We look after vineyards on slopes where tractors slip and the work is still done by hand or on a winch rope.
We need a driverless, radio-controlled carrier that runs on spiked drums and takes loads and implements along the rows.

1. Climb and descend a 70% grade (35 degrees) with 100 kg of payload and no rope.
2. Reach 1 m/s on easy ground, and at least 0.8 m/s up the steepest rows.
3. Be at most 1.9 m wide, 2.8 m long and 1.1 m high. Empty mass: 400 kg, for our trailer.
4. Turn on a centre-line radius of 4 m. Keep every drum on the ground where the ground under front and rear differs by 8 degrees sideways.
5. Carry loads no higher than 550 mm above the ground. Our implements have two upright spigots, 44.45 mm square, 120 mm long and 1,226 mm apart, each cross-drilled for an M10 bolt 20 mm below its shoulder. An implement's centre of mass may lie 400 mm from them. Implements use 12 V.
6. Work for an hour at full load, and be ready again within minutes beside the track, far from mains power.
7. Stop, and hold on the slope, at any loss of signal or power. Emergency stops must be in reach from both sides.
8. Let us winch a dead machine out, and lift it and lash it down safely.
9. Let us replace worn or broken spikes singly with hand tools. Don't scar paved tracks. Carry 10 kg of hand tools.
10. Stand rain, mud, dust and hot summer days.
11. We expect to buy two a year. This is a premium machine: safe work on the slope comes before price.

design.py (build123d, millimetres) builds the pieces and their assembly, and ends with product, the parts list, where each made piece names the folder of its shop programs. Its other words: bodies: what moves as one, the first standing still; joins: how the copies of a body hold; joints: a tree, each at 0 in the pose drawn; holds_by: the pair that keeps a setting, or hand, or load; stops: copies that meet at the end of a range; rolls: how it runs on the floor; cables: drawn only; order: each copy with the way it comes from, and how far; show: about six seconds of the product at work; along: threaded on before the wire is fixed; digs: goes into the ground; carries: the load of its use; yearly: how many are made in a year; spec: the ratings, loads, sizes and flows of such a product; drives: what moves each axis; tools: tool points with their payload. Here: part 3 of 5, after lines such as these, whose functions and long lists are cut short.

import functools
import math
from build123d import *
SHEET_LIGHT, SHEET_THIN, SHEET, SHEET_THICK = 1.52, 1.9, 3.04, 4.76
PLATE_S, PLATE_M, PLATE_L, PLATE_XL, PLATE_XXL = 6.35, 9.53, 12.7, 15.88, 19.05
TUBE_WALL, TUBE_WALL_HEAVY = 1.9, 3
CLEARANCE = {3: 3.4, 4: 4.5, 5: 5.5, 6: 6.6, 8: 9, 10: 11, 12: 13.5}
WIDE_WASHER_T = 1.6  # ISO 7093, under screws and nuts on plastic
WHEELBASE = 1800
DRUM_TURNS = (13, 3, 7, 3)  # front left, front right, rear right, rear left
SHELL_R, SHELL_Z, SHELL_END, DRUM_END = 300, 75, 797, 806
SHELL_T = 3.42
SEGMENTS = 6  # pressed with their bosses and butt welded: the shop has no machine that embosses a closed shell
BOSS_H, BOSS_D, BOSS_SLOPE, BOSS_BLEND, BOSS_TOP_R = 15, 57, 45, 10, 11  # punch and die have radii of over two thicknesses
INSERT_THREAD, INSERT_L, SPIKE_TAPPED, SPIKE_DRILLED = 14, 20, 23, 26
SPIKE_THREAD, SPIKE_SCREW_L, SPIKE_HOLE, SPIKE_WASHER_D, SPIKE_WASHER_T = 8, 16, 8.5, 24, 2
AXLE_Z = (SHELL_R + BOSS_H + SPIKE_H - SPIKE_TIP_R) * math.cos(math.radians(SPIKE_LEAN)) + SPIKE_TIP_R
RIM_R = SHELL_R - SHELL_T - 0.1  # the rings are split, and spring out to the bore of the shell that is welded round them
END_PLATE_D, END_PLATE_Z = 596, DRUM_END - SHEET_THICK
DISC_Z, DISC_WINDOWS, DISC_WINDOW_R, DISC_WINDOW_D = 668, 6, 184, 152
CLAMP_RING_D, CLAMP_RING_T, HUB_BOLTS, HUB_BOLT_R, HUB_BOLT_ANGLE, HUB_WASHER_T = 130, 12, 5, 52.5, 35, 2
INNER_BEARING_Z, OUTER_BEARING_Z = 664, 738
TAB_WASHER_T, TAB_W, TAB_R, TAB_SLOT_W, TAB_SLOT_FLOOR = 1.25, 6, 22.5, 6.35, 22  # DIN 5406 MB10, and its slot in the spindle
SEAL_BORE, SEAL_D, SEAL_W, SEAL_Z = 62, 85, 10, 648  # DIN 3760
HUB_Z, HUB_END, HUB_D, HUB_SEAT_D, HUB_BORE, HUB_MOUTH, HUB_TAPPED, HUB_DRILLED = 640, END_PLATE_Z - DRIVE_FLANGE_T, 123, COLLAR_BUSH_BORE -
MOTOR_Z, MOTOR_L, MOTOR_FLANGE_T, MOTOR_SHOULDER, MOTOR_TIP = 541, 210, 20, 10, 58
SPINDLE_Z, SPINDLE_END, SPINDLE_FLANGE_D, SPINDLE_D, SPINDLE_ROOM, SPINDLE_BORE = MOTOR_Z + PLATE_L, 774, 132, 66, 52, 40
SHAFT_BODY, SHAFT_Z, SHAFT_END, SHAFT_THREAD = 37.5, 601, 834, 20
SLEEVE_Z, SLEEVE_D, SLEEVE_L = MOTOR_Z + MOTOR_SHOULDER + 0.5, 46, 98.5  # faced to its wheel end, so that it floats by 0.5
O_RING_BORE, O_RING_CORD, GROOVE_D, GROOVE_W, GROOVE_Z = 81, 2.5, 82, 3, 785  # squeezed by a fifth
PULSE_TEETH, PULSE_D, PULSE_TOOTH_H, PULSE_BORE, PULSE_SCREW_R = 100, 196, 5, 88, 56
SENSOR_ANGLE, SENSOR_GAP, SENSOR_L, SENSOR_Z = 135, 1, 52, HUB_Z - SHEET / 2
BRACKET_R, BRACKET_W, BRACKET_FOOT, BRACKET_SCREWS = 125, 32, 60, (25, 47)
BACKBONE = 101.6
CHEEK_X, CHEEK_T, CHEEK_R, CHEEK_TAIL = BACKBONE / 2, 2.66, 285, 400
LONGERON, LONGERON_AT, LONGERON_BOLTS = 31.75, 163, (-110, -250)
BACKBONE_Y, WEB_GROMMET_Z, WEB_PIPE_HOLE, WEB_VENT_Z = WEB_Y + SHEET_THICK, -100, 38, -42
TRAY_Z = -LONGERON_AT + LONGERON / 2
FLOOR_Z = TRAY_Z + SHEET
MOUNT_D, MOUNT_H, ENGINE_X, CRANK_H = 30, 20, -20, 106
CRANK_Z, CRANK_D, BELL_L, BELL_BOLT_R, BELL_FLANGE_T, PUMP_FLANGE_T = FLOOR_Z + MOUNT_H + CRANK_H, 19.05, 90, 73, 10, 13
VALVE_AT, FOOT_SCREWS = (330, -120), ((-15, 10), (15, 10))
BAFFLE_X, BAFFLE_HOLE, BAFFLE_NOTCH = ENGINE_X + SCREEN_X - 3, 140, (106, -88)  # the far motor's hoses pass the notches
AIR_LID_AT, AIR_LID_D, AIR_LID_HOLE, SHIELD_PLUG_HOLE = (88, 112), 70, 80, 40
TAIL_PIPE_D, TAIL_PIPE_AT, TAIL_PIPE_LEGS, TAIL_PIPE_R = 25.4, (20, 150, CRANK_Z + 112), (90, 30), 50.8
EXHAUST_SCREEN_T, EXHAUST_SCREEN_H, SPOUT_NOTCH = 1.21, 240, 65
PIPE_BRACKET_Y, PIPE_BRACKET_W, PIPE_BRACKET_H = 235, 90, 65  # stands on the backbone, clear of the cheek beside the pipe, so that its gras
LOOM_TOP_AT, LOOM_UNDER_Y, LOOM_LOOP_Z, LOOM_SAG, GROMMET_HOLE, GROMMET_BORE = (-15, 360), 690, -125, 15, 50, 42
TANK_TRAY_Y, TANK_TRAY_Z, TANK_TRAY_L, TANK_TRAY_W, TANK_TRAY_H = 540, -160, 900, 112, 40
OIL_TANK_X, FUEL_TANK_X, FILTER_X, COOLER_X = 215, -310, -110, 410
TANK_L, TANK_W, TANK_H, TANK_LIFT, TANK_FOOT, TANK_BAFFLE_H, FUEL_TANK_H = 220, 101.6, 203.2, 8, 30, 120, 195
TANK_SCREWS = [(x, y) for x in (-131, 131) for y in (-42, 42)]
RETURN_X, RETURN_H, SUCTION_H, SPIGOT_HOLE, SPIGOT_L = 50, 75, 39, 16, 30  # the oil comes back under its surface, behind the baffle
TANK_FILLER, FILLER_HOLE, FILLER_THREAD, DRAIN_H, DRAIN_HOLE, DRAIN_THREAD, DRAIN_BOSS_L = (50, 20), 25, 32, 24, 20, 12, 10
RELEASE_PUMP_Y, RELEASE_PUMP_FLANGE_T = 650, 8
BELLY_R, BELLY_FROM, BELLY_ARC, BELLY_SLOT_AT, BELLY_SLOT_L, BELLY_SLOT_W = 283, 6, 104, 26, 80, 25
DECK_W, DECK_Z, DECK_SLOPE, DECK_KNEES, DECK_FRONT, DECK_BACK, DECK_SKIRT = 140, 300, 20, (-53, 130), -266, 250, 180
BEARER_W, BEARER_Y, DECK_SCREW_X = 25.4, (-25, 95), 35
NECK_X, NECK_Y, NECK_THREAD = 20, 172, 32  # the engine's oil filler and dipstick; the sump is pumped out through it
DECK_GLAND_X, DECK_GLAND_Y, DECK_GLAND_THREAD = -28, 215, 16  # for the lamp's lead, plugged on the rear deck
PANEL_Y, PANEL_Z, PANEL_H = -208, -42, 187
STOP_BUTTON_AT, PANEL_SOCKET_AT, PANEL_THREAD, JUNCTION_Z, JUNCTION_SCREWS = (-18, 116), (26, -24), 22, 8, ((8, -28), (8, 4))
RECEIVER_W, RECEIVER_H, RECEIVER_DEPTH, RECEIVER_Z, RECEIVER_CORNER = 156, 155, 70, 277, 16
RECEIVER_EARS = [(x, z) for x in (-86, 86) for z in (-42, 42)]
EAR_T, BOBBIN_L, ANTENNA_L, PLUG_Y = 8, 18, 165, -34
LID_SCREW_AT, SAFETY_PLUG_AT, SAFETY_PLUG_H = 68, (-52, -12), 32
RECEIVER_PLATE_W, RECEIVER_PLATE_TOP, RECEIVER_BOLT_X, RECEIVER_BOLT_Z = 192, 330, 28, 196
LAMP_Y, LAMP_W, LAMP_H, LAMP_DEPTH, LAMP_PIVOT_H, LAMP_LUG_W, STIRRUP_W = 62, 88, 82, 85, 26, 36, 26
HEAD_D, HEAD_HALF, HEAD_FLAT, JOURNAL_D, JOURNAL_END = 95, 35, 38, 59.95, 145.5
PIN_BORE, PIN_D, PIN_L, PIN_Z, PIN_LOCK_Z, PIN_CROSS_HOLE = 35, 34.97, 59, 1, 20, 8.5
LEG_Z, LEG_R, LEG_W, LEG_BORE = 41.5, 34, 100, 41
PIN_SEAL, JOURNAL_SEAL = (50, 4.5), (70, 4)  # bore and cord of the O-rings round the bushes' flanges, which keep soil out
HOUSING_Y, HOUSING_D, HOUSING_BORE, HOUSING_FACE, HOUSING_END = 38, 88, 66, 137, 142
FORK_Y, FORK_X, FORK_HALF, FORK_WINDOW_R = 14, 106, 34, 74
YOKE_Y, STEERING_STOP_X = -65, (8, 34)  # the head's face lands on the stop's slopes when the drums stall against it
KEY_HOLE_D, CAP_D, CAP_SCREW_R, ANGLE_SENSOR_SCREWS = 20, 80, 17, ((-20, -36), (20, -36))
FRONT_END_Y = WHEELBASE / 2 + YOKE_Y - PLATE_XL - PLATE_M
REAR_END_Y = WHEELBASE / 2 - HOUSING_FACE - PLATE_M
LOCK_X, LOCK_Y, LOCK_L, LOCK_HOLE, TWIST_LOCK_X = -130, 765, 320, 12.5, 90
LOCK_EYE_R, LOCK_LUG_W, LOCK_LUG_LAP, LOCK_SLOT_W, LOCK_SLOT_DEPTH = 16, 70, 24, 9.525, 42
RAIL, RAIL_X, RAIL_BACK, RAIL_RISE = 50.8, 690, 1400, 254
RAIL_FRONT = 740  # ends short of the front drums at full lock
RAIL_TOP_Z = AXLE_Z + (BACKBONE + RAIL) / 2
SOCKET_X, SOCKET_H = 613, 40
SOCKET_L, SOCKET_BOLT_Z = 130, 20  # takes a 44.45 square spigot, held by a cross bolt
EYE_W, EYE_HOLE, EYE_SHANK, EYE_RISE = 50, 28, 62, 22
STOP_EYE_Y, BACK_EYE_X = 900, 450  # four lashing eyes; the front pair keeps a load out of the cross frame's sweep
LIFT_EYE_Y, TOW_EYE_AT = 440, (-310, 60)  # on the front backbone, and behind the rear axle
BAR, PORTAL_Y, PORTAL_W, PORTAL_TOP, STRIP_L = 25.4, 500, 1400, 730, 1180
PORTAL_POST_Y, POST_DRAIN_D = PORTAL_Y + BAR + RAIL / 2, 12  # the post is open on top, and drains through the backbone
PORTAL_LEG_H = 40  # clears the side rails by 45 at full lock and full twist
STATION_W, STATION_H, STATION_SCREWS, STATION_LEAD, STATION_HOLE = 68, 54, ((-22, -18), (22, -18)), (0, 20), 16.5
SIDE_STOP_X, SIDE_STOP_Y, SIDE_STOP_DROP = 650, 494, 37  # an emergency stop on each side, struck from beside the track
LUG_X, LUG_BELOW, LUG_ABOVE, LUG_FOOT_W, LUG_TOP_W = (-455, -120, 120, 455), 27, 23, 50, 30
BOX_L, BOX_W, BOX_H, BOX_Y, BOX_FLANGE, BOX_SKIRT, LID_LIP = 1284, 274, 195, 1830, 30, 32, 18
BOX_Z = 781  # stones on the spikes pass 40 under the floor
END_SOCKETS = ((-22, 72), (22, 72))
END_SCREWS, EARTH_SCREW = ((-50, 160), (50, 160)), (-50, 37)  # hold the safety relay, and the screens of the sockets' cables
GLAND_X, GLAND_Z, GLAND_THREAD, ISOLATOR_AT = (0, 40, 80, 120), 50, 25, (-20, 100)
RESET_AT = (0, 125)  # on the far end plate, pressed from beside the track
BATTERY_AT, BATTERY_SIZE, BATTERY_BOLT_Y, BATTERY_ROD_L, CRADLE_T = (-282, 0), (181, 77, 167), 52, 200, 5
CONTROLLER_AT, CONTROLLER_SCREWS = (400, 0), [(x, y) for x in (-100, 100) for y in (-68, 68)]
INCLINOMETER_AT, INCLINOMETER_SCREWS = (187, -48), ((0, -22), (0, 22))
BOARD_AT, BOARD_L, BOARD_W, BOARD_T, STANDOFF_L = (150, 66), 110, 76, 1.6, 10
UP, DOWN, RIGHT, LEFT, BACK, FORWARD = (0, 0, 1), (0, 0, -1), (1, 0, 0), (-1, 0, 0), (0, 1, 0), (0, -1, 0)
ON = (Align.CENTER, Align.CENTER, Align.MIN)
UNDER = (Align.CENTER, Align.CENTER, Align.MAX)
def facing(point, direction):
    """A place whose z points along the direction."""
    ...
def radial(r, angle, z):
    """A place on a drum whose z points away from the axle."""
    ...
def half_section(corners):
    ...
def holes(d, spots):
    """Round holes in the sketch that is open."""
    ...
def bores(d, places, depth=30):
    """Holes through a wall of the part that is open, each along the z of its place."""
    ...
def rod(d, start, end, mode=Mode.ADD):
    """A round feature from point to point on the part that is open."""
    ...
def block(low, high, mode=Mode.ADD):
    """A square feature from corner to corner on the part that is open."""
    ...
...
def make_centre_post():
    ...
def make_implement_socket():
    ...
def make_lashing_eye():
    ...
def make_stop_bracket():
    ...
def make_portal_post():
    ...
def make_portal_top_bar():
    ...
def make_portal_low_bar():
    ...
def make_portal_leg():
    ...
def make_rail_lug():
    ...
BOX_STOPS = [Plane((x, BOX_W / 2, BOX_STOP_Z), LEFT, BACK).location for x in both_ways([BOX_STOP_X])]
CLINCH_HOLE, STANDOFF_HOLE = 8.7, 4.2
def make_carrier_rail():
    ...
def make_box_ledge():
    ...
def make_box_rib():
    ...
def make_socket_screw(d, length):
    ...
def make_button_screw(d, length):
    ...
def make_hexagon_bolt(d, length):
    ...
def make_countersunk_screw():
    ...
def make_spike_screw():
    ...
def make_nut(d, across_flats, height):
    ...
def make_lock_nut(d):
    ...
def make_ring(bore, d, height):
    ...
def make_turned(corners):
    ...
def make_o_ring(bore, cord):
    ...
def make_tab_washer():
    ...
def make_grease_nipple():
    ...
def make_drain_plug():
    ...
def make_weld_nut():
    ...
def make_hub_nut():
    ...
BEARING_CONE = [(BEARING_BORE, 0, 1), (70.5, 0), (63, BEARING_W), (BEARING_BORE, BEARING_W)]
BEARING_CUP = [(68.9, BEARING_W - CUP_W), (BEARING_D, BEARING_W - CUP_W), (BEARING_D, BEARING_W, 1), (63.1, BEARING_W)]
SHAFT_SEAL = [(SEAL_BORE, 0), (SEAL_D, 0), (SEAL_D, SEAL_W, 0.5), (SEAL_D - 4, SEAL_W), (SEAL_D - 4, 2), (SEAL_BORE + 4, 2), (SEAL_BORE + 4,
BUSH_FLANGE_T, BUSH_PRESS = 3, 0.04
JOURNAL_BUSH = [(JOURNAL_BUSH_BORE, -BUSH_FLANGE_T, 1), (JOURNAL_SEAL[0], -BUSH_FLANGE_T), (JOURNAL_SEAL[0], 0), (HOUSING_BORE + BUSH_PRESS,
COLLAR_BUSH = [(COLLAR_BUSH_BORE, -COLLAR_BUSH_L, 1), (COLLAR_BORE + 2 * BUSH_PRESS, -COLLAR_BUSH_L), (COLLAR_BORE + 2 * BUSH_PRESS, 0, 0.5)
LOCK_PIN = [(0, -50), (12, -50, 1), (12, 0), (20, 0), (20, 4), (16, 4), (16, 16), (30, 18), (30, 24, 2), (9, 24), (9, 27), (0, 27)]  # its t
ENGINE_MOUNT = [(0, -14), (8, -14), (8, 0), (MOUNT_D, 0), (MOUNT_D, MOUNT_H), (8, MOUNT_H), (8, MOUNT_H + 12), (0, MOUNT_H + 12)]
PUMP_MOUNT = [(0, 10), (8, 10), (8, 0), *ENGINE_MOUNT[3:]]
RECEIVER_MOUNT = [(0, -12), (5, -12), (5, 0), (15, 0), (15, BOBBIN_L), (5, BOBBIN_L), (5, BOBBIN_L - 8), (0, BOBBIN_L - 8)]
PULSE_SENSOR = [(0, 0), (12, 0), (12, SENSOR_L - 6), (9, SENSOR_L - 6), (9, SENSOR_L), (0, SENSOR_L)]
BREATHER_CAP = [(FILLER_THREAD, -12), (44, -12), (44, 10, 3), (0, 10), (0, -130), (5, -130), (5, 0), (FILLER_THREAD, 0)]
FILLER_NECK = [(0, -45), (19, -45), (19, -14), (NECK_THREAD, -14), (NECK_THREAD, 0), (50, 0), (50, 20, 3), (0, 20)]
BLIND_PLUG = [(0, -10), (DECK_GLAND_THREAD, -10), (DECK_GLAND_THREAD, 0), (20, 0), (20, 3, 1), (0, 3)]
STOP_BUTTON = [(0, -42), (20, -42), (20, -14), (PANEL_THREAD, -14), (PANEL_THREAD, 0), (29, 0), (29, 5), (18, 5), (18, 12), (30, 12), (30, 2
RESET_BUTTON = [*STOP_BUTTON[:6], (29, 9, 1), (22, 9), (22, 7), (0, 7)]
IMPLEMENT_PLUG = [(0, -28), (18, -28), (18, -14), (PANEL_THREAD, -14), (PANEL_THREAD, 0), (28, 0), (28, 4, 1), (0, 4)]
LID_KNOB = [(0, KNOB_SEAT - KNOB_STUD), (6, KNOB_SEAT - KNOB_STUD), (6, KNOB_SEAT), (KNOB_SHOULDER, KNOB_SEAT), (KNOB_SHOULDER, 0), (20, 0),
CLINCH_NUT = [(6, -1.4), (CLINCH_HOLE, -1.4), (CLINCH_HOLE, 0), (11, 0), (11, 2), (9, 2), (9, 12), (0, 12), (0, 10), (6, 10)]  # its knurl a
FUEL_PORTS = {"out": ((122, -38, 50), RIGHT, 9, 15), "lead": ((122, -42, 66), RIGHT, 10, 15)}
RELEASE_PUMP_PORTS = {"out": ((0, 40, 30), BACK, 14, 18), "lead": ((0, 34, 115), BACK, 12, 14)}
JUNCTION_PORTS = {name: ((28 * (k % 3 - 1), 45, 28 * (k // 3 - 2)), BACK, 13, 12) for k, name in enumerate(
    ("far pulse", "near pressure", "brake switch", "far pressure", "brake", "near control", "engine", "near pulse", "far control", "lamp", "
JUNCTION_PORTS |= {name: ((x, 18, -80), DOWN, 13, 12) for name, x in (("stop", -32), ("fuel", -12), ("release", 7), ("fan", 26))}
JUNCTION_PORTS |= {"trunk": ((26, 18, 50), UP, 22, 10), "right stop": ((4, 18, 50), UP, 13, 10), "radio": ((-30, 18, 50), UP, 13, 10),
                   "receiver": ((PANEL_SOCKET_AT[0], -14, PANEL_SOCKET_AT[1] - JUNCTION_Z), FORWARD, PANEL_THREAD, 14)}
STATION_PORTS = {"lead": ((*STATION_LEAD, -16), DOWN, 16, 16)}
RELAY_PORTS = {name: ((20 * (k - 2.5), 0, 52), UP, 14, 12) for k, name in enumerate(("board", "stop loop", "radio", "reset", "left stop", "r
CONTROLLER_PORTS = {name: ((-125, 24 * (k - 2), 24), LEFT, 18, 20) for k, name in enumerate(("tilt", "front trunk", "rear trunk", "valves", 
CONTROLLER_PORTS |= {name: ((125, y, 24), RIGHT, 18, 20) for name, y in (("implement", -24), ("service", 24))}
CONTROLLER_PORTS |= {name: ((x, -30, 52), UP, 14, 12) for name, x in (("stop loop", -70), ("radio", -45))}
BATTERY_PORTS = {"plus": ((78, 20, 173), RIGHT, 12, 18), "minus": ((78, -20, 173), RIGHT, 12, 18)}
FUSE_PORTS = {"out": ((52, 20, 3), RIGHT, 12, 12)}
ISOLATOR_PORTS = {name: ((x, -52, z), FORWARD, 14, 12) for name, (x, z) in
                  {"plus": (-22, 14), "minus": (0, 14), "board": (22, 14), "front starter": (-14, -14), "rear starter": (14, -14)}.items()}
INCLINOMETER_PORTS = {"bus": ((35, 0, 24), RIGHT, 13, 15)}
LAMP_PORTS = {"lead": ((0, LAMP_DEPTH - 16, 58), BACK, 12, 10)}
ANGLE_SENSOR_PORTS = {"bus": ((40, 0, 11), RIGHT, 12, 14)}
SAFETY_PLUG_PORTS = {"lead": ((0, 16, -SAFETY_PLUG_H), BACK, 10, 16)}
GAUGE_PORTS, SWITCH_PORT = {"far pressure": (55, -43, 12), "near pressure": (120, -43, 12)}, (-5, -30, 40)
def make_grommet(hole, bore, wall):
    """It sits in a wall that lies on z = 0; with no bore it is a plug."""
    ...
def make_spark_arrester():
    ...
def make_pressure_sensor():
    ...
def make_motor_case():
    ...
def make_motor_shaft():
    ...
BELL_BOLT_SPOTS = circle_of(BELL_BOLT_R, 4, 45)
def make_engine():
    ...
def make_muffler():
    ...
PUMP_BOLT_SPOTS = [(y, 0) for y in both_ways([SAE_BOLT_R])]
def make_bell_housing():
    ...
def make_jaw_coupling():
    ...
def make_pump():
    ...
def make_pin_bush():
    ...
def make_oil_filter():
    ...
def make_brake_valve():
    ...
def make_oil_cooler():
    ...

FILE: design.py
def make_fuel_tank():
    with BuildPart() as tank:
        Box(TANK_L, TANK_W, FUEL_TANK_H, align=ON)
        fillet(tank.edges().filter_by(Axis.X), 14)
        Box(TANK_L + 2 * TANK_FOOT, TANK_W, SHEET, align=ON)
        rod(46, (0, 0, FUEL_TANK_H), (0, 0, FUEL_TANK_H + 30))  # neck
        rod(60, (0, 0, FUEL_TANK_H + 30), (0, 0, FUEL_TANK_H + 52))  # cap
        stubs(FUEL_PORTS)
        block((3 - TANK_L / 2, 8 - TANK_W / 2, 8), (TANK_L / 2 - 3, TANK_W / 2 - 8, FUEL_TANK_H - 8), Mode.SUBTRACT)
        rod(40, (0, 0, FUEL_TANK_H - 8), (0, 0, FUEL_TANK_H + 40), Mode.SUBTRACT)
        rod(3, (0, 0, FUEL_TANK_H), (0, 0, FUEL_TANK_H + 52), Mode.SUBTRACT)  # vent, with its roll-over valve
        bores(CLEARANCE[6], TANK_SCREWS)
    return tank.part


def make_release_pump():
    """Its flange lies on z = 0, and +y is down."""
    with BuildPart() as pump:
        Box(88, 44, RELEASE_PUMP_FLANGE_T, align=ON)
        Box(44, 44, 50, align=ON)  # pump and dump valve
        rod(44, (0, 0, 50), (0, 0, 100))  # reservoir
        rod(42, (0, 0, 100), (0, 0, 170))  # motor
        stubs(RELEASE_PUMP_PORTS)
        bores(CLEARANCE[8], PAD_SCREW_SPOTS, 2 * RELEASE_PUMP_FLANGE_T)
    return pump.part


def make_stop_station():
    with BuildPart() as station:
        with BuildSketch():
            RectangleRounded(STATION_W, STATION_W, 6)
        extrude(amount=STATION_H)
        stubs(STATION_PORTS)
        bores(5, STATION_SCREWS, 24)
    return station.part


def make_stop_mushroom():
    return make_turned([(0, 0), (29, 0), (29, 6), (20, 6), (20, 16), (40, 16), (40, 30, 7), (0, 30)])


def make_safety_relay():
    """Its back lies on z = 0."""
    with BuildPart() as relay:
        with BuildSketch():
            RectangleRounded(120, 56, 5)
        extrude(amount=40)
        stubs(RELAY_PORTS)
        bores(5, [(x, 0) for x, _ in END_SCREWS], 24)
    return relay.part


def make_junction_box():
    with BuildPart() as box:
        with BuildSketch(Plane.XZ):
            with Locations((0, -14)):
                RectangleRounded(84, 112, 6)
        extrude(amount=-35)
        stubs(JUNCTION_PORTS)
        bores(6, [facing((x, 0, z), BACK) for x, z in JUNCTION_SCREWS], 24)
    return box.part


def make_angle_sensor():
    with BuildPart() as sensor:
        Cylinder(28, 20, align=ON)
        block((-28, -43, 0), (28, 0, 5))
        stubs(ANGLE_SENSOR_PORTS)
        Cylinder(21, 5, align=ON, mode=Mode.SUBTRACT)
        bores(CLEARANCE[5], ANGLE_SENSOR_SCREWS)
    return sensor.part


def make_gland(thread, bore):
    with BuildPart() as gland:
        revolve(half_section([(0, -10), (thread, -10), (thread, 0), (thread + 3, 0), (thread + 3, 26, 4), (0, 26)]), Axis.Z)
        extrude(hexagon(thread + 5), 5)
        extrude(Pos(0, 0, 10) * hexagon(thread + 5), 10)
        bores(bore, [(0, 0)], 60)
    return gland.part


def make_isolator():
    with BuildPart() as switch:
        with BuildSketch(Plane.XZ):
            RectangleRounded(68, 56, 8)
        extrude(amount=40)
        rod(PANEL_THREAD, (0, 0, 0), (0, 14, 0))
        block((-10, 14, -3), (10, 36, 3))  # key
        stubs(ISOLATOR_PORTS)
        bores(5, [facing(ISOLATOR_PORTS["board"][0], BACK)], 20)
    return switch.part


def make_battery():
    with BuildPart() as battery:
        Box(*BATTERY_SIZE, align=ON)
        fillet(battery.edges().filter_by(Axis.Z), 4)
        for tip, *_ in BATTERY_PORTS.values():
            rod(14, (tip[0] - 12, tip[1], BATTERY_SIZE[2]), (tip[0] - 12, tip[1], tip[2] + 7))
        stubs(BATTERY_PORTS)
        bores(5, [facing(BATTERY_PORTS["plus"][0], RIGHT)], 20)
    return battery.part


FUSE_LUG_T = 2


def make_main_fuse():
    with BuildPart() as fuse:
        block((0, -7, -5.5), (FUSE_LUG_T, 12, 7))
        block((0, 10, -5), (40, 30, 13))
        stubs(FUSE_PORTS)
        bores(CLEARANCE[5], [facing((0, 0, 0), RIGHT)], 10)
    return fuse.part


UNIT_FOOT_T = 4


def make_controller():
    with BuildPart() as unit:
        Box(225, 153, UNIT_FOOT_T, align=ON)
        Box(215, 120, 43, align=ON)
        stubs(CONTROLLER_PORTS)
        bores(CLEARANCE[5], CONTROLLER_SCREWS)
    return unit.part


def make_inclinometer():
    with BuildPart() as unit:
        Box(44, 58, UNIT_FOOT_T, align=ON)
        Box(44, 30, 34, align=ON)
        stubs(INCLINOMETER_PORTS)
        bores(CLEARANCE[5], INCLINOMETER_SCREWS)
    return unit.part


def make_receiver():
    """Its back lies at y = 0 and its lid faces -y."""
    with BuildPart() as receiver:
        with BuildSketch(Plane.XZ) as outline:
            Rectangle(RECEIVER_W, RECEIVER_H)
            chamfer(outline.vertices(), RECEIVER_CORNER)
            fillet(outline.vertices(), 8)
        extrude(amount=RECEIVER_DEPTH)
        fillet(receiver.edges().group_by(Axis.Y)[0], 4)
        with BuildSketch(Plane.XZ.offset(RECEIVER_DEPTH)) as field:
            Rectangle(RECEIVER_W - 20, RECEIVER_H - 20)
            chamfer(field.vertices(), RECEIVER_CORNER - 4)
        extrude(amount=-1.5, mode=Mode.SUBTRACT)
        with BuildSketch(Plane.XZ.offset(RECEIVER_DEPTH - 18)):  # joint of lid and base
            Rectangle(2 * RECEIVER_W, 2 * RECEIVER_H)
            add(offset(outline.sketch_local, -1, mode=Mode.PRIVATE), mode=Mode.SUBTRACT)
        extrude(amount=1.2, mode=Mode.SUBTRACT)
        with Locations(*[facing((x, -RECEIVER_DEPTH, z), BACK) for x in both_ways([LID_SCREW_AT]) for z in both_ways([LID_SCREW_AT])]):  # the lid's screws, sunk into its corners
            Cylinder(6, 10, align=ON, mode=Mode.SUBTRACT)
            with Locations((0, 0, 7)):
                Cylinder(3, 3, align=ON)
        with BuildSketch(Plane.XZ):
            Rectangle(RECEIVER_W + 8, 2 * RECEIVER_EARS[-1][1])  # a rib from ear to ear, with a lug in its middle
            SlotOverall(RECEIVER_W + 20, 14)
            with Locations(*RECEIVER_EARS):
                SlotOverall(26, 18)
        extrude(amount=EAR_T)
        bores(CLEARANCE[5], [facing((x, 0, z), BACK) for x, z in RECEIVER_EARS], 2 * EAR_T)
        bores(12, [(0, PLUG_Y, RECEIVER_H / 2)], 18)
    return receiver.part


SOCKET_T, HOOD_H, HOOD_W = 26, 66, 76


def make_receiver_socket():
    with BuildPart() as socket:
        Box(HOOD_W + 10, 44, 5, align=UNDER)
        Box(HOOD_W, 36, SOCKET_T, align=UNDER)
        with Locations(*[(x, 0, -SOCKET_T + 4) for x in both_ways([HOOD_W / 2 + 3])]):  # locking levers
            Box(6, 46, 22)
        with Locations((0, -20, 4 - SOCKET_T)):  # their bail
            Box(HOOD_W, 6, 8)
    return socket.part


def make_plug_hood():
    with BuildPart() as hood:
        with BuildSketch():
            RectangleRounded(HOOD_W, 44, 5)
        with BuildSketch(Plane.XY.offset(-HOOD_H)):
            RectangleRounded(HOOD_W - 6, 40, 8)
        loft()
        block((-20, -23, -22), (20, -18, -8))  # label pad
        block((-16, -21.5, -52), (16, -18, -36))  # raised field
        bores(GLAND_THREAD, [(0, 0, -HOOD_H)], 24)
    return hood.part


def make_safety_plug():
    with BuildPart() as plug:
        revolve(half_section([(0, 0), (12, 0), (12, -8), (15, -8), (15, -20), (13, -20), (13, -SAFETY_PLUG_H - 7, 2), (0, -SAFETY_PLUG_H - 7)]), Axis.Z)
        stubs(SAFETY_PLUG_PORTS)
    return plug.part


def make_lamp():
    """About its pivot; the glass faces -y."""
    foot, front = 14, -22
    with BuildPart() as lamp:
        for y, shrink in ((front, 0), (front + 35, 0), (front + LAMP_DEPTH, 14)):
            with BuildSketch(Plane.XZ.offset(-y)):
                with Locations((0, foot + LAMP_H / 2)):
                    RectangleRounded(LAMP_W - shrink, LAMP_H - shrink, 14)
        loft(ruled=True)
        fillet(lamp.edges().group_by(Axis.Y)[0], 4)
        with BuildSketch(Plane.XZ.offset(-front)):
            with Locations((0, foot + LAMP_H / 2)):
                RectangleRounded(LAMP_W - 14, LAMP_H - 14, 8)
        extrude(amount=-2, mode=Mode.SUBTRACT)
        with BuildSketch(Plane.XZ.offset(-front - 30)):  # joint of bezel and housing
            with Locations((0, foot + LAMP_H / 2)):
                Rectangle(2 * LAMP_W, 2 * LAMP_H)
                RectangleRounded(LAMP_W - 2, LAMP_H - 2, 13, mode=Mode.SUBTRACT)
        extrude(amount=1.2, mode=Mode.SUBTRACT)
        with BuildSketch(Plane.YZ):
            with Locations((0, 7)):
                SlotOverall(34, 20, rotation=90)
            holes(8.5, [(0, 0)])
        extrude(amount=LAMP_LUG_W / 2, both=True)
        stubs(LAMP_PORTS)
    return lamp.part


# ================================================================ Places
AXLES = [Pos(0, 0, AXLE_Z), Pos(0, WHEELBASE, AXLE_Z) * Rot(0, 0, 180)]
FRONT, REAR = AXLES
ENDS = [axle * Rot(0, 0, turn) * Plane.YZ.location for axle in AXLES for turn in (0, 180)]
DRUMS = [end * Rot(0, 0, turn) for end, turn in zip(ENDS, DRUM_TURNS)]
JOINT = Pos(0, WHEELBASE / 2, AXLE_Z)
ALONG_JOINT = JOINT * Rot(-90, 0, 0)
BOX = Pos(0, BOX_Y, BOX_Z)
ALONG_X, ALONG_Y, FACING_FRONT, FLIP = Plane.YZ.location, Rot(-90, 0, 0), Plane.XZ.location, Rot(180, 0, 0)


def each(frames, places):
    return [frame * place for frame in frames for place in places]


def on(z, spots, turn=Rot()):
    return [Pos(x, y, z) * turn for x, y in spots]


# Drum and wheel end
SEGMENT_PLACES = [Rot(0, 0, SEGMENT_ARC * k) * Pos(0, 0, SHELL_Z) for k in range(SEGMENTS)]
SPIKE_PLACES = each(SEGMENT_PLACES, [radial(SHELL_R + BOSS_H, a, z) for a, z in boss_spots()])
SPIKE_SCREW_PLACES = each(SPIKE_PLACES, [Pos(0, 0, -SHELL_T) * FLIP])
RIM_PLACES = [Rot(0, 0, first) * Pos(0, 0, z) * Rot(90 - 90 * sense, 0, 0) for first, z, sense in RIMS]
RIM_SCREW_PLACES = each(RIM_PLACES, each(RIM_HOLES, [Pos(0, 0, SHELL_R - RIM_R)]))
BEARING_PLACES = [Pos(0, 0, INNER_BEARING_Z), Pos(0, 0, LOCK_NUT_Z) * FLIP]
BRACKET_PLACE = Rot(0, 0, SENSOR_ANGLE) * Pos(BRACKET_R, 0, SPINDLE_Z)
SENSOR_PLACE = radial(PULSE_D / 2 + SENSOR_GAP, SENSOR_ANGLE, SENSOR_Z)
SENSOR_NUT_PLACES = [radial(BRACKET_R, SENSOR_ANGLE, SENSOR_Z) * FLIP, radial(BRACKET_R + SHEET, SENSOR_ANGLE, SENSOR_Z)]
GUARD_Z = CHEEK_X + CHEEK_T

# Axle
LONGERON_PLACES = [Pos(0, y, z) * ALONG_X * Rot(0, 0, math.copysign(90, -y)) for y, z in LONGERON_SPOTS]
ENGINE_PLACE = Pos(ENGINE_X, 0, CRANK_Z)
PUMP_PLACE = ENGINE_PLACE * Pos(BELL_L, 0, 0)
VALVE_PLACE = Pos(*VALVE_AT, FLOOR_Z)
GAUGE_PLACES = [PUMP_PLACE * facing(mouth, FORWARD) for mouth in GAUGE_PORTS.values()]
SWITCH_PLACE = VALVE_PLACE * facing(SWITCH_PORT, FORWARD)
SHIELD_PLACE = Pos(SHIELD_X, 0, 0)

SHIELD_BOLT_PLACES = each([SHIELD_PLACE], each(SHIELD_NUT_PLACES, [Pos(0, 0, -SHEET_LIGHT - LONGERON) * FLIP]))
WEB_PLACE = Pos(0, BACKBONE_Y, 0) * FACING_FRONT
TANK_TRAY_PLACE = Pos(0, TANK_TRAY_Y, TANK_TRAY_Z)
HANGER_PLACES = [Pos(0, TANK_TRAY_Y, 0) * Rot(0, 0, turn) * Pos(CHEEK_X, y, 0) * FACING_FRONT
                 for turn in (0, 180) for y in (TANK_TRAY_W / 2 + SHEET, -TANK_TRAY_W / 2)]
OIL_TANK_PLACE, FUEL_TANK_PLACE, FILTER_PLACE, COOLER_PLACE = (TANK_TRAY_PLACE * Pos(x, 0, SHEET_LIGHT) for x in (OIL_TANK_X, FUEL_TANK_X, FILTER_X, COOLER_X))
TANK_TUBE_PLACE = OIL_TANK_PLACE * Pos(0, 0, TANK_LIFT + TANK_H / 2)
SPIGOT_PLACES = [OIL_TANK_PLACE * facing((-TANK_L / 2 - SHEET, 0, SUCTION_H), LEFT), TANK_TUBE_PLACE * facing(RETURN_SPOT, BACK)]
FILLER_PLACE = TANK_TUBE_PLACE * Pos(*TANK_FILLER, TANK_H / 2)
DRAIN_PLACE = OIL_TANK_PLACE * facing((TANK_L / 2 + SHEET, 0, DRAIN_H), RIGHT)
PAD_PLACE = Plane((-CHEEK_X, RELEASE_PUMP_Y, 0), BACK, LEFT).location
RELEASE_PUMP_PLACE = PAD_PLACE * Pos(0, 0, PLATE_M)
PANEL_PLACE = Pos(0, PANEL_Y + SHEET, 0) * FACING_FRONT
JUNCTION_PLACE = Pos(0, PANEL_Y + SHEET, JUNCTION_Z)
STOP_PLACE = PANEL_PLACE * Pos(*STOP_BUTTON_AT, SHEET)
DECK_PLACE = Pos(0, 0, DECK_Z)
FILLER_NECK_PLACE = DECK_PLACE * NECK_PLACE * Pos(0, 0, SHEET)
LEAD_WAY_PLACE = DECK_PLACE * DECK_GLAND_PLACE * Pos(0, 0, SHEET)
BACKBONE_FLANGE_PLACES = [axle * Pos(0, y, 0) * ALONG_Y for axle, y in zip(AXLES, (FRONT_END_Y, REAR_END_Y))]
LOOM_GROMMET_PLACES = [Pos(*LOOM_TOP_AT, BACKBONE / 2 - TUBE_WALL_HEAVY), Pos(0, LOOM_UNDER_Y, TUBE_WALL_HEAVY - BACKBONE / 2) * FLIP]

# Receiver and lamp
RECEIVER_PLATE_PLACE = FRONT * Pos(0, DECK_FRONT - SHEET, 0) * FACING_FRONT
RECEIVER_MOUNT_PLACES = each([RECEIVER_PLATE_PLACE], on(SHEET_THICK, [(x, RECEIVER_Z + z) for x, z in RECEIVER_EARS]))
RECEIVER_BOLT_SPOTS = [(x, RECEIVER_BOLT_Z) for x in both_ways([RECEIVER_BOLT_X])]
RECEIVER_PLACE = FRONT * Pos(0, DECK_FRONT - SHEET - SHEET_THICK - BOBBIN_L, RECEIVER_Z)
SOCKET_PLACE = RECEIVER_PLACE * Pos(0, PLUG_Y, -RECEIVER_H / 2)
SAFETY_PLUG_PLACE = RECEIVER_PLACE * Pos(*SAFETY_PLUG_AT, -RECEIVER_H / 2)
PLUG_GLAND_PLACE = SOCKET_PLACE * Pos(0, 0, -SOCKET_T - HOOD_H) * FLIP
STIRRUP_PLACE = FRONT * Pos(0, LAMP_Y, DECK_Z + SHEET)
LAMP_PLACE = STIRRUP_PLACE * Pos(0, 0, LAMP_PIVOT_H)
LAMP_BOLT_PLACE, LAMP_NUT_PLACE = (LAMP_PLACE * facing((side * (LAMP_LUG_W / 2 + SHEET), 0, 0), (side, 0, 0)) for side in (1, -1))

# Joint
YOKE_PLATE_PLACE = ALONG_JOINT * Pos(0, 0, YOKE_Y - PLATE_XL)
UPPER_AND_LOWER = [JOINT, JOINT * Rot(0, 180, 0)]
ANGLE_SENSOR_PLACE = JOINT * Pos(0, 0, LEG_Z + PLATE_XXL)
PIN_COVER_PLACE = UPPER_AND_LOWER[1] * Pos(0, 0, LEG_Z + PLATE_XXL)
HOUSING_PLACE = ALONG_JOINT * Pos(0, 0, HOUSING_Y)
NIPPLE_PLACES = [*each(UPPER_AND_LOWER, [Pos(0, 0, LEG_Z) * LEG_NIPPLE]), HOUSING_PLACE * HOUSING_NIPPLE]
LOCK_LUG_PLACES = [Pos(LOCK_X, LOCK_Y + k * LOCK_L, AXLE_Z + BACKBONE / 2) * Rot(0, 0, 90) for k in (-1, 0, 1)]
LINK_PLACE = Pos(LOCK_X, LOCK_Y - LOCK_L / 2, AXLE_Z + BACKBONE / 2 + PLATE_S - LOCK_SLOT_W / 2)

# Frames
RAIL_Y, RAIL_MID_Z, CROSS_Y = (RAIL_FRONT + RAIL_BACK) / 2, RAIL_TOP_Z - RAIL_RISE / 2, RAIL_BACK - RAIL / 2
SIDES = [Pos(x, RAIL_Y, RAIL_MID_Z) for x in both_ways([RAIL_X])]
TOP_BAR_PLACE = Pos(0, PORTAL_Y + BAR / 2, PORTAL_TOP - BAR / 2)
LUG_PLACES = [TOP_BAR_PLACE * Pos(x, -BAR / 2, 0) * FACING_FRONT for x in LUG_X]
SOCKET_TOP = RAIL_TOP_Z + RAIL / 2 + SOCKET_H
SOCKET_BOLT_PLACES = [Pos(x, CROSS_Y - 1.5 * RAIL, SOCKET_TOP - SOCKET_BOLT_Z) * FACING_FRONT for x in both_ways([SOCKET_X])]
EYE_Z = RAIL_TOP_Z + RAIL / 2 + EYE_RISE
EYE_PLACES = [*[Pos(x, STOP_EYE_Y, EYE_Z) * ALONG_X for x in (RAIL / 2 - RAIL_X, RAIL_X - RAIL / 2 - PLATE_S)],
              *[Pos(x, CROSS_Y - RAIL / 2, EYE_Z) * FACING_FRONT for x in both_ways([BACK_EYE_X])],
              REAR * Pos(CHEEK_X - PLATE_S, *TOW_EYE_AT) * ALONG_X * Rot(0, 0, 90), FRONT * Pos(CHEEK_X, LIFT_EYE_Y, BACKBONE / 2 + EYE_RISE) * ALONG_X]
SIDE_STOPS = [Pos(0, SIDE_STOP_Y, PORTAL_TOP - 2 * BAR - PORTAL_LEG_H - SIDE_STOP_DROP) * Rot(0, 0, turn) * Pos(SIDE_STOP_X, 0, 0) * ALONG_X for turn in (180, 0)]
CARRIER_FOOT_PLACE = REAR * Pos(0, 0, DECK_Z + SHEET)

# Box
BOX_FLOOR = BOX * Pos(0, 0, SHEET_THIN)
BATTERY_PLACE, CONTROLLER_PLACE, INCLINOMETER_PLACE = (BOX_FLOOR * Pos(at) for at in (BATTERY_AT, CONTROLLER_AT, INCLINOMETER_AT))
ISOLATOR_PLACE = BOX * Pos(ISOLATOR_AT[0], BOX_W / 2 - SHEET_THIN, ISOLATOR_AT[1])
FUSE_PLACE = BATTERY_PLACE * Pos(BATTERY_PORTS["plus"][0])
INSIDE_WALL = Pos(0, 0, -SHEET_THIN) * FLIP
BOARD_PLACE = BOX * Pos(*BOARD_AT, STANDOFF_L)
SOCKET_END_PLACE = BOX * Rot(0, 0, 180) * Pos(BOX_L / 2, 0, 0) * ALONG_X
BOX_END_PLACE = BOX * Pos(BOX_L / 2, 0, 0) * ALONG_X
RESET_PLACE = BOX_END_PLACE * Pos(*RESET_AT, SHEET)
END_SOCKET_PLACES = each([SOCKET_END_PLACE], on(SHEET, END_SOCKETS))
RELAY_PLACE = SOCKET_END_PLACE * Pos(0, END_SCREWS[0][1], 0) * Rot(0, 180, 0)
FEED_FUSE_PLACE = ISOLATOR_PLACE * Pos(ISOLATOR_PORTS["board"][0]) * Rot(0, 0, -90)
STATION_PLACES = SIDE_STOPS + each([BOX], BOX_STOPS)
STATION_SCREW_PLACES = each(SIDE_STOPS, on(-SHEET_THICK, STATION_SCREWS, FLIP)) + each(STATION_PLACES[2:], on(-SHEET_THIN, STATION_SCREWS, FLIP))

if __name__ == "__main__":
    segment, spike, spike_screw, rim_ring, rim_screw = make_shell_segment(), make_spike(), make_spike_screw(), make_rim_ring(), make_button_screw(6, 12)
    end_plate, drive_disc, hub, drive_flange, pulse_ring = make_end_plate(), make_drive_disc(), make_hub(), make_drive_flange(), make_pulse_ring()
    half_shaft, sleeve, spindle, tab_washer, sensor_bracket = make_half_shaft(), make_coupling_sleeve(), make_spindle(), make_tab_washer(), make_sensor_bracket()
    cone, cup, seal, hub_nut, pulse_sensor = make_turned(BEARING_CONE), make_turned(BEARING_CUP), make_turned(SHAFT_SEAL), make_hub_nut(), make_turned(PULSE_SENSOR)
    motor_case, motor_shaft, motor_plate, grass_guard, cheek = make_motor_case(), make_motor_shaft(), make_motor_plate(), make_grass_guard(), make_cheek()
    upper_longeron, lower_longeron, belly_guard, switch_panel, bearer = make_upper_longeron(), make_lower_longeron(), make_belly_guard(), make_switch_panel(), make_deck_bearer()
    engine_tray, tank_tray, tail_pipe, backbone_flange, exhaust_screen = make_engine_tray(), make_tank_tray(), make_tail_pipe(), make_backbone_flange(), make_exhaust_screen()
    deck, heat_shield, tank_tube, tank_end, tank_port_end = make_deck(), make_heat_shield(), make_tank_tube(), make_tank_end(), make_tank_port_end()
    spigot, filler, breather, fuel_tank, filler_neck = make_tank_spigot(), make_tank_filler(), make_turned(BREATHER_CAP), make_fuel_tank(), make_turned(FILLER_NECK)
    engine, muffler, engine_mount, bell_housing, jaw_coupling, pump = make_engine(), make_muffler(), make_turned(ENGINE_MOUNT), make_bell_housing(), make_jaw_coupling(), make_pump()
    oil_filter, brake_valve, oil_cooler, junction_box, stop_button = make_oil_filter(), make_brake_valve(), make_oil_cooler(), make_junction_box(), make_turned(STOP_BUTTON)
    yoke_leg, pin_bush, hinge_pin, stop_fork, stop_finger = make_yoke_leg(), make_pin_bush(), make_hinge_pin(), make_stop_fork(), make_stop_finger()
    journal_bush, receiver_mount, pump_mount, pipe_bracket = make_turned(JOURNAL_BUSH), make_turned(RECEIVER_MOUNT), make_turned(PUMP_MOUNT), make_pipe_bracket()
    side_rail, upright, cross_member, implement_socket = make_side_rail(), make_upright(), make_cross_member(), make_implement_socket()
    portal_leg, rail_lug, carrier_rail, box_ledge, gland = make_portal_leg(), make_rail_lug(), make_carrier_rail(), make_box_ledge(), make_gland(GLAND_THREAD, 14.4)
    lid_knob, clinch_nut, standoff, end_socket = make_turned(LID_KNOB), make_turned(CLINCH_NUT), make_ring(3, STANDOFF_HOLE, STANDOFF_L), make_turned(IMPLEMENT_PLUG)
    screw, button_screw, lock_nut, nut = (functools.cache(maker) for maker in (make_socket_screw, make_button_screw, make_lock_nut, make_nut))
    long_spacer, short_spacer, wide_washer = make_long_spacer(), make_short_spacer(), make_ring(6.4, 18, WIDE_WASHER_T)
    shaft_washer, o_ring, weld_nut, battery_rod = make_shaft_washer(), make_o_ring(O_RING_BORE, O_RING_CORD), make_weld_nut(), make_turned([(0, -BATTERY_ROD_L), (6, -BATTERY_ROD_L), (6, 0), (0, 0)])
    core_web, pump_tray, air_baffle, spark_arrester, tray_hanger = make_core_web(), make_pump_tray(), make_air_baffle(), make_spark_arrester(), make_tray_hanger()
    tank_baffle, drain_boss, drain_plug, pump_pad, release_pump = make_tank_baffle(), make_drain_boss(), make_drain_plug(), make_pump_pad(), make_release_pump()
    lashing_eye, stop_bracket, stop_station, stop_mushroom = make_lashing_eye(), make_stop_bracket(), make_stop_station(), make_stop_mushroom()
    pin_seal, grease_nipple, box_rib = make_o_ring(*PIN_SEAL), make_grease_nipple(), make_box_rib()
    grommet, loom_grommet, shield_plug = make_grommet(GROMMET_HOLE, GROMMET_BORE, SHEET_THICK), make_grommet(GROMMET_HOLE, GROMMET_BORE, TUBE_WALL_HEAVY), make_grommet(SHIELD_PLUG_HOLE, 0, SHEET_LIGHT)
    spike_insert, disc_collar, collar_bush, clamp_ring = make_ring(SPIKE_THREAD, INSERT_THREAD, INSERT_L), make_disc_collar(), make_turned(COLLAR_BUSH), make_clamp_ring()
    hub_bolt, hub_washer, flange_screw = make_hexagon_bolt(10, 45), make_ring(10.5, 20, HUB_WASHER_T), make_countersunk_screw()
    pressure_sensor, brake_switch, lock_lug, lock_pin = make_pressure_sensor(), make_pressure_sensor(), make_lock_lug(), make_turned(LOCK_PIN)

    assembly = Compound(children=[
        *[p * cheek for p in each(AXLES, [Pos(x, 0, 0) * ALONG_X for x in (CHEEK_X, -GUARD_Z)])],  # Cheek
        *[p * weld_nut for p in each(ENDS, on(CHEEK_X, GUARD_SCREW_SPOTS, FLIP))],  # Weld nut
        *[p * WEB_PLACE * core_web for p in AXLES],  # Core web
        FRONT * Pos(0, (BACKBONE_Y + FRONT_END_Y) / 2, 0) * ALONG_Y * make_front_backbone(),  # Front backbone-1
        REAR * Pos(0, (BACKBONE_Y + REAR_END_Y) / 2, 0) * ALONG_Y * make_rear_backbone(),  # Rear backbone-1
        *[p * backbone_flange for p in BACKBONE_FLANGE_PLACES],  # Backbone flange
        *[p * upper_longeron for p in each(AXLES, LONGERON_PLACES[:2])],  # Upper longeron
        *[p * lower_longeron for p in each(AXLES, LONGERON_PLACES[2:])],  # Lower longeron
        *[p * Pos(0, 0, MOTOR_Z) * motor_plate for p in ENDS],  # Motor plate
        *[p * ALONG_X * Rot(0, 0, 180 + BELLY_FROM) * belly_guard for p in AXLES],  # Belly guard
        *[p * PANEL_PLACE * switch_panel for p in AXLES],  # Switch panel
        *[p * bearer for p in each(AXLES, on(DECK_Z - PLATE_M, [(0, y) for y in BEARER_Y]))],  # Deck bearer
        *[p * Pos(0, 0, TRAY_Z) * engine_tray for p in AXLES],  # Engine tray
        *[p * Pos(0, 0, TRAY_Z) * pump_tray for p in AXLES],  # Pump tray
        *[p * TANK_TRAY_PLACE * tank_tray for p in AXLES],  # Tank tray
        *[p * tray_hanger for p in each(AXLES, HANGER_PLACES)],  # Tray hanger
        *[p * PAD_PLACE * pump_pad for p in AXLES],  # Pump pad
        *[p * Pos(TAIL_PIPE_AT) * tail_pipe for p in AXLES],  # Tail pipe
        *[p * Pos(TAIL_PIPE_AT) * Pos(0, PIPE_CORNER, PIPE_TOP) * spark_arrester for p in AXLES],  # Spark arrester
        *[p * Pos(0, PIPE_BRACKET_Y, 0) * FACING_FRONT * pipe_bracket for p in AXLES],  # Pipe bracket
        *[p * Pos(0, 0, (BACKBONE + EXHAUST_SCREEN_H) / 2) * exhaust_screen for p in AXLES],  # Exhaust screen
        *[p * WEB_PLACE * Pos(0, WEB_GROMMET_Z, 0) * grommet for p in AXLES],  # Grommet
        *[p * loom_grommet for p in each(AXLES, LOOM_GROMMET_PLACES)],  # Loom grommet
        *[p * Pos(0, 0, GUARD_Z) * grass_guard for p in ENDS],  # Grass guard
        *[p * wide_washer for p in each(ENDS, on(GUARD_Z + PLATE_L, GUARD_SCREW_SPOTS))],  # Guard washer
        *[p * button_screw(6, 25) for p in each(ENDS, on(GUARD_Z + PLATE_L + WIDE_WASHER_T, GUARD_SCREW_SPOTS))],  # Guard screw
        *[p * DECK_PLACE * deck for p in AXLES],  # Deck
        *[p * button_screw(8, 16) for p in each([FRONT], on(DECK_Z + SHEET, DECK_SCREW_SPOTS))],  # Deck screw
        *[p * FILLER_NECK_PLACE * filler_neck for p in AXLES],  # Filler neck
        *[p * DECK_PLACE * NECK_PLACE * FLIP * nut(NECK_THREAD, 38, 6) for p in AXLES],  # Neck nut
        FRONT * LEAD_WAY_PLACE * make_gland(DECK_GLAND_THREAD, 8.4),  # Deck gland-1
        REAR * LEAD_WAY_PLACE * make_turned(BLIND_PLUG),  # Deck plug-1
        *[p * DECK_PLACE * DECK_GLAND_PLACE * FLIP * nut(DECK_GLAND_THREAD, 19, 4) for p in AXLES],  # Deck nut
        *[p * stop_button for p in each(AXLES, [STOP_PLACE])],  # Stop button
        RESET_PLACE * make_turned(RESET_BUTTON),  # Reset button-1
        *[p * Pos(0, 0, -SHEET) * FLIP * nut(PANEL_THREAD, 27, 5) for p in [*each(AXLES, [STOP_PLACE]), RESET_PLACE]],  # Button nut
        *[p * Pos(0, 0, -SHEET_THICK) * stop_bracket for p in SIDE_STOPS],  # Stop bracket
        *[p * stop_station for p in STATION_PLACES],  # Stop station
        *[p * Pos(0, 0, STATION_H) * stop_mushroom for p in STATION_PLACES],  # Stop mushroom
        *[p * screw(5, 12) for p in STATION_SCREW_PLACES],  # Station screw
        *[p * JUNCTION_PLACE * junction_box for p in AXLES],  # Junction box
        *[p * screw(6, 12) for p in each(AXLES, each([PANEL_PLACE], on(SHEET, JUNCTION_SCREW_SPOTS)))],  # Junction screw
        *[p * ENGINE_PLACE * engine for p in AXLES],  # Engine
        *[p * ENGINE_PLACE * muffler for p in AXLES],  # Muffler
        *[p * engine_mount for p in each(AXLES, on(FLOOR_Z, MOUNT_SPOTS))],  # Engine mount
        *[p * lock_nut(8) for p in each(AXLES, on(TRAY_Z, MOUNT_SPOTS, FLIP))],  # Mount nut
        *[p * ENGINE_PLACE * ALONG_X * bell_housing for p in AXLES],  # Bell housing
        *[p * screw(8, 25) for p in each(AXLES, each([ENGINE_PLACE * ALONG_X], on(BELL_FLANGE_T, BELL_BOLT_SPOTS)))],  # Bell screw
        *[p * ENGINE_PLACE * ALONG_X * jaw_coupling for p in AXLES],  # Jaw coupling
        *[p * PUMP_PLACE * pump for p in AXLES],  # Tandem pump
        *[p * screw(10, 30) for p in each(AXLES, each([PUMP_PLACE * ALONG_X], on(PUMP_FLANGE_T, PUMP_BOLT_SPOTS)))],  # Pump screw
        *[p * pressure_sensor for p in each(AXLES, GAUGE_PLACES)],  # Pressure sensor
        *[p * Pos(*PUMP_MOUNT_SPOT, FLOOR_Z) * pump_mount for p in AXLES],  # Pump mount
        *[p * Pos(*PUMP_MOUNT_SPOT, TRAY_Z) * FLIP * screw(8, 12) for p in AXLES],  # Mount screw
        *[p * TANK_TUBE_PLACE * tank_tube for p in AXLES],  # Tank tube
        *[p * OIL_TANK_PLACE * Pos(0, 0, TANK_LIFT + TUBE_WALL_HEAVY) * ALONG_X * tank_baffle for p in AXLES],  # Tank baffle
        *[p * OIL_TANK_PLACE * Pos(TANK_L / 2, 0, 0) * tank_end for p in AXLES],  # Tank end
        *[p * OIL_TANK_PLACE * Rot(0, 0, 180) * Pos(TANK_L / 2, 0, 0) * tank_port_end for p in AXLES],  # Tank port end
        *[p * spigot for p in each(AXLES, SPIGOT_PLACES)],  # Tank spigot
        *[p * FILLER_PLACE * filler for p in AXLES],  # Tank filler
        *[p * FILLER_PLACE * Pos(0, 0, FILLER_H) * breather for p in AXLES],  # Breather cap
        *[p * DRAIN_PLACE * drain_boss for p in AXLES],  # Drain boss
        *[p * DRAIN_PLACE * Pos(0, 0, DRAIN_BOSS_L) * drain_plug for p in AXLES],  # Drain plug
        *[p * FUEL_TANK_PLACE * fuel_tank for p in AXLES],  # Fuel tank
        *[p * screw(6, 16) for p in each(AXLES, each([TANK_TRAY_PLACE], on(0, TANK_SCREW_SPOTS, FLIP)))],  # Tank screw
        *[p * lock_nut(6) for p in each(AXLES, each([TANK_TRAY_PLACE], on(SHEET_LIGHT + SHEET, TANK_SCREW_SPOTS)))],  # Tank nut
        *[p * FILTER_PLACE * oil_filter for p in AXLES],  # Oil filter
        *[p * VALVE_PLACE * brake_valve for p in AXLES],  # Brake valve
        *[p * SWITCH_PLACE * brake_switch for p in AXLES],  # Brake switch
        *[p * screw(6, 12) for p in each(AXLES, on(TRAY_Z, VALVE_SCREW_SPOTS, FLIP) + each([TANK_TRAY_PLACE], on(0, FOOT_SCREW_SPOTS, FLIP)))],  # Valve screw
        *[p * RELEASE_PUMP_PLACE * release_pump for p in AXLES],  # Release pump
        *[p * screw(8, 16) for p in each(AXLES, each([RELEASE_PUMP_PLACE], on(RELEASE_PUMP_FLANGE_T, PAD_SCREW_SPOTS)))],  # Pad screw
        *[p * COOLER_PLACE * oil_cooler for p in AXLES],  # Oil cooler
        *[p * SHIELD_PLACE * heat_shield for p in AXLES],  # Heat shield
        *[p * Pos(BAFFLE_X - SHEET_LIGHT, 0, 0) * ALONG_X * air_baffle for p in AXLES],  # Air baffle
        *[p * clinch_nut for p in each(AXLES, each([SHIELD_PLACE], SHIELD_NUT_PLACES))],  # Shield nut
        *[p * SHIELD_PLACE * Pos(SHIELD_PLUG_AT) * shield_plug for p in AXLES],  # Shield plug
        *[p * long_spacer for p in each(AXLES, SHIELD_BOLT_PLACES)],  # Long spacer
        *[p * screw(6, 40) for p in each(AXLES, SHIELD_BOLT_PLACES)],  # Longeron bolt
        *[p * Pos(0, 0, MOTOR_Z) * motor_case for p in ENDS],  # Drum motor
        *[p * Pos(0, 0, MOTOR_Z) * motor_shaft for p in DRUMS],  # Motor shaft
        *[p * Pos(0, 0, SPINDLE_Z) * spindle for p in ENDS],  # Spindle
        *[p * screw(12, 40) for p in each(ENDS, on(SPINDLE_Z + PLATE_L, MOTOR_BOLT_SPOTS))],  # Motor bolt
        *[p * cone for p in each(ENDS, BEARING_PLACES)],  # Bearing cone
        *[p * cup for p in each(DRUMS, BEARING_PLACES)],  # Bearing cup
        *[p * Pos(0, 0, LOCK_NUT_Z) * tab_washer for p in ENDS],  # Tab washer
        *[p * Pos(0, 0, LOCK_NUT_Z + TAB_WASHER_T) * hub_nut for p in ENDS],  # Bearing nut
        *[p * BRACKET_PLACE * sensor_bracket for p in ENDS],  # Sensor bracket
        *[p * screw(6, 12) for p in each(ENDS, on(SPINDLE_Z + SHEET, BRACKET_SCREW_SPOTS))],  # Bracket screw
        *[p * SENSOR_PLACE * pulse_sensor for p in ENDS],  # Pulse sensor
        *[p * nut(12, 18, 6) for p in each(ENDS, SENSOR_NUT_PLACES)],  # Sensor nut
        *[p * Pos(0, 0, SLEEVE_Z) * sleeve for p in DRUMS],  # Coupling sleeve
        *[p * Pos(0, 0, SHAFT_Z) * half_shaft for p in DRUMS],  # Half shaft

        *[p * Pos(0, 0, HUB_Z) * hub for p in DRUMS],  # Hub
        *[p * Pos(0, 0, SEAL_Z) * seal for p in DRUMS],  # Hub seal
        *[p * Pos(0, 0, HUB_Z - SHEET) * pulse_ring for p in DRUMS],  # Pulse ring
        *[p * screw(5, 12) for p in each(DRUMS, on(HUB_Z - SHEET, PULSE_SCREW_SPOTS, FLIP))],  # Ring screw
        *[p * segment for p in each(DRUMS, SEGMENT_PLACES)],  # Shell segment
        *[p * Pos(0, 0, DISC_Z) * drive_disc for p in DRUMS],  # Drive disc
        *[p * Pos(0, 0, DISC_Z) * disc_collar for p in DRUMS],  # Disc collar
        *[p * Pos(0, 0, DISC_Z) * collar_bush for p in DRUMS],  # Collar bush
        *[p * screw(6, 16) for p in each(DRUMS, on(DISC_Z + SHEET_THICK, DISC_BOLT_SPOTS))],  # Disc bolt
        *[p * spike for p in each(DRUMS, SPIKE_PLACES)],  # Spike
        *[p * spike_insert for p in each(DRUMS, SPIKE_PLACES)],  # Spike insert
        *[p * spike_screw for p in each(DRUMS, SPIKE_SCREW_PLACES)],  # Spike screw
        *[p * rim_ring for p in each(DRUMS, RIM_PLACES)],  # Rim ring
        *[p * rim_screw for p in each(DRUMS, RIM_SCREW_PLACES)],  # Rim screw
        *[p * Pos(0, 0, END_PLATE_Z) * end_plate for p in DRUMS],  # End plate
        *[p * Pos(0, 0, HUB_END) * drive_flange for p in DRUMS],  # Drive flange
        *[p * Pos(0, 0, GROOVE_Z + GROOVE_W / 2) * o_ring for p in DRUMS],  # Flange O-ring
        *[p * flange_screw for p in each(DRUMS, on(END_PLATE_Z, FLANGE_SCREW_SPOTS))],  # Flange screw
        *[p * Pos(0, 0, DRUM_END) * clamp_ring for p in DRUMS],  # Clamp ring
        *[p * hub_washer for p in each(DRUMS, on(FLANGE_FACE, HUB_BOLT_SPOTS))],  # Hub washer
        *[p * hub_bolt for p in each(DRUMS, on(FLANGE_FACE + HUB_WASHER_T, HUB_BOLT_SPOTS))],  # Hub bolt
        *[p * Pos(0, 0, FLANGE_FACE) * shaft_washer for p in DRUMS],  # Shaft washer
        *[p * Pos(0, 0, FLANGE_FACE + SHEET) * nut(SHAFT_THREAD, 30, 10) for p in DRUMS],  # Shaft nut
        YOKE_PLATE_PLACE * make_yoke_plate(),  # Yoke plate-1
        *[p * Pos(0, 0, LEG_Z) * yoke_leg for p in UPPER_AND_LOWER],  # Yoke leg
        *[p * Pos(0, 0, LEG_Z) * pin_bush for p in UPPER_AND_LOWER],  # Pin bush
        *[p * Pos(0, 0, (HEAD_FLAT + LEG_Z) / 2) * pin_seal for p in UPPER_AND_LOWER],  # Pin seal
        *[p * grease_nipple for p in NIPPLE_PLACES],  # Grease nipple
        JOINT * Pos(0, 0, -PLATE_XXL / 2) * make_steering_stop(),  # Steering stop-1
        ALONG_JOINT * make_joint_head(),  # Joint head-1
        *[p * ALONG_Y * Pos(0, 0, FORK_Y) * stop_fork for p in UPPER_AND_LOWER],  # Stop fork
        *[p * Pos(0, 0, PIN_Z) * hinge_pin for p in UPPER_AND_LOWER],  # Hinge pin
        *[p * facing((0, -HEAD_HALF, PIN_LOCK_Z), FORWARD) * screw(8, 35) for p in UPPER_AND_LOWER],  # Pin screw
        JOINT * Pos(0, 0, PIN_Z + PIN_L) * make_turned([(0, 0), (10, 0), (10, 3), (0, 3)]),  # Sensor magnet-1
        ANGLE_SENSOR_PLACE * make_angle_sensor(),  # Angle sensor-1
        PIN_COVER_PLACE * make_pin_cover(),  # Pin cover-1
        *[p * screw(5, 16) for p in each([ANGLE_SENSOR_PLACE], on(5, ANGLE_SENSOR_SCREWS)) + each([PIN_COVER_PLACE], on(SHEET_THICK, ANGLE_SENSOR_SCREWS))],  # Angle sensor screw
        HOUSING_PLACE * make_roll_housing(),  # Roll housing-1
        *[p * Pos(0, 0, -PLATE_XXL / 2) * stop_finger for p in UPPER_AND_LOWER],  # Stop finger
        *[ALONG_JOINT * p * journal_bush for p in (Pos(0, 0, HOUSING_Y), Pos(0, 0, HOUSING_END) * FLIP)],  # Journal bush
        HOUSING_PLACE * Pos(0, 0, -BUSH_FLANGE_T / 2) * make_o_ring(*JOURNAL_SEAL),  # Journal seal-1
        ALONG_JOINT * Pos(0, 0, JOURNAL_END) * make_thrust_cap(),  # Thrust cap-1
        *[p * screw(10, 30) for p in each([ALONG_JOINT], on(JOURNAL_END + PLATE_M, CAP_SCREW_SPOTS))],  # Cap screw
        *[p * screw(12, 25) for p in each(BACKBONE_FLANGE_PLACES, on(0, JOINT_BOLT_SPOTS, FLIP))],  # Joint bolt
        *[p * lock_lug for p in LOCK_LUG_PLACES],  # Lock lug
        LINK_PLACE * ALONG_Y * make_lock_link(),  # Lock link-1
        *[LINK_PLACE * Pos(0, y, BAR / 2) * lock_pin for y in LINK_HOLES],  # Lock pin
        *[p * side_rail for p in each(SIDES, [Rot(turn, 0, 0) * Plane((0, 0, RAIL_RISE / 2), UP, BACK).location for turn in (0, 180)])],  # Side rail
        *[p * upright for p in each(SIDES, [Rot(turn, 0, 0) * Plane((0, SIDE_RAIL_L / 2, 0), BACK, UP).location for turn in (0, 180)])],  # Upright
        *[Pos(0, CROSS_Y, z) * ALONG_X * cross_member for z in (RAIL_TOP_Z, RAIL_TOP_Z - RAIL_RISE)],  # Cross member
        Pos(0, CROSS_Y, RAIL_MID_Z - BACKBONE / 2) * make_centre_post(),  # Centre post-1
        *[Pos(x, CROSS_Y - RAIL, SOCKET_TOP - SOCKET_L / 2) * implement_socket for x in both_ways([SOCKET_X])],  # Implement socket
        *[p * screw(10, 65) for p in SOCKET_BOLT_PLACES],  # Implement bolt
        *[p * Pos(0, 0, -RAIL) * FLIP * lock_nut(10) for p in SOCKET_BOLT_PLACES],  # Implement nut
        *[p * lashing_eye for p in EYE_PLACES],  # Lashing eye
        Pos(0, PORTAL_POST_Y, PORTAL_TOP - PORTAL_POST_L / 2) * make_portal_post(),  # Portal post-1
        TOP_BAR_PLACE * Rot(180, 90, 0) * make_portal_top_bar(),  # Portal top bar-1
        TOP_BAR_PLACE * Pos(0, 0, -BAR - PORTAL_LEG_H) * ALONG_X * make_portal_low_bar(),  # Portal low bar-1
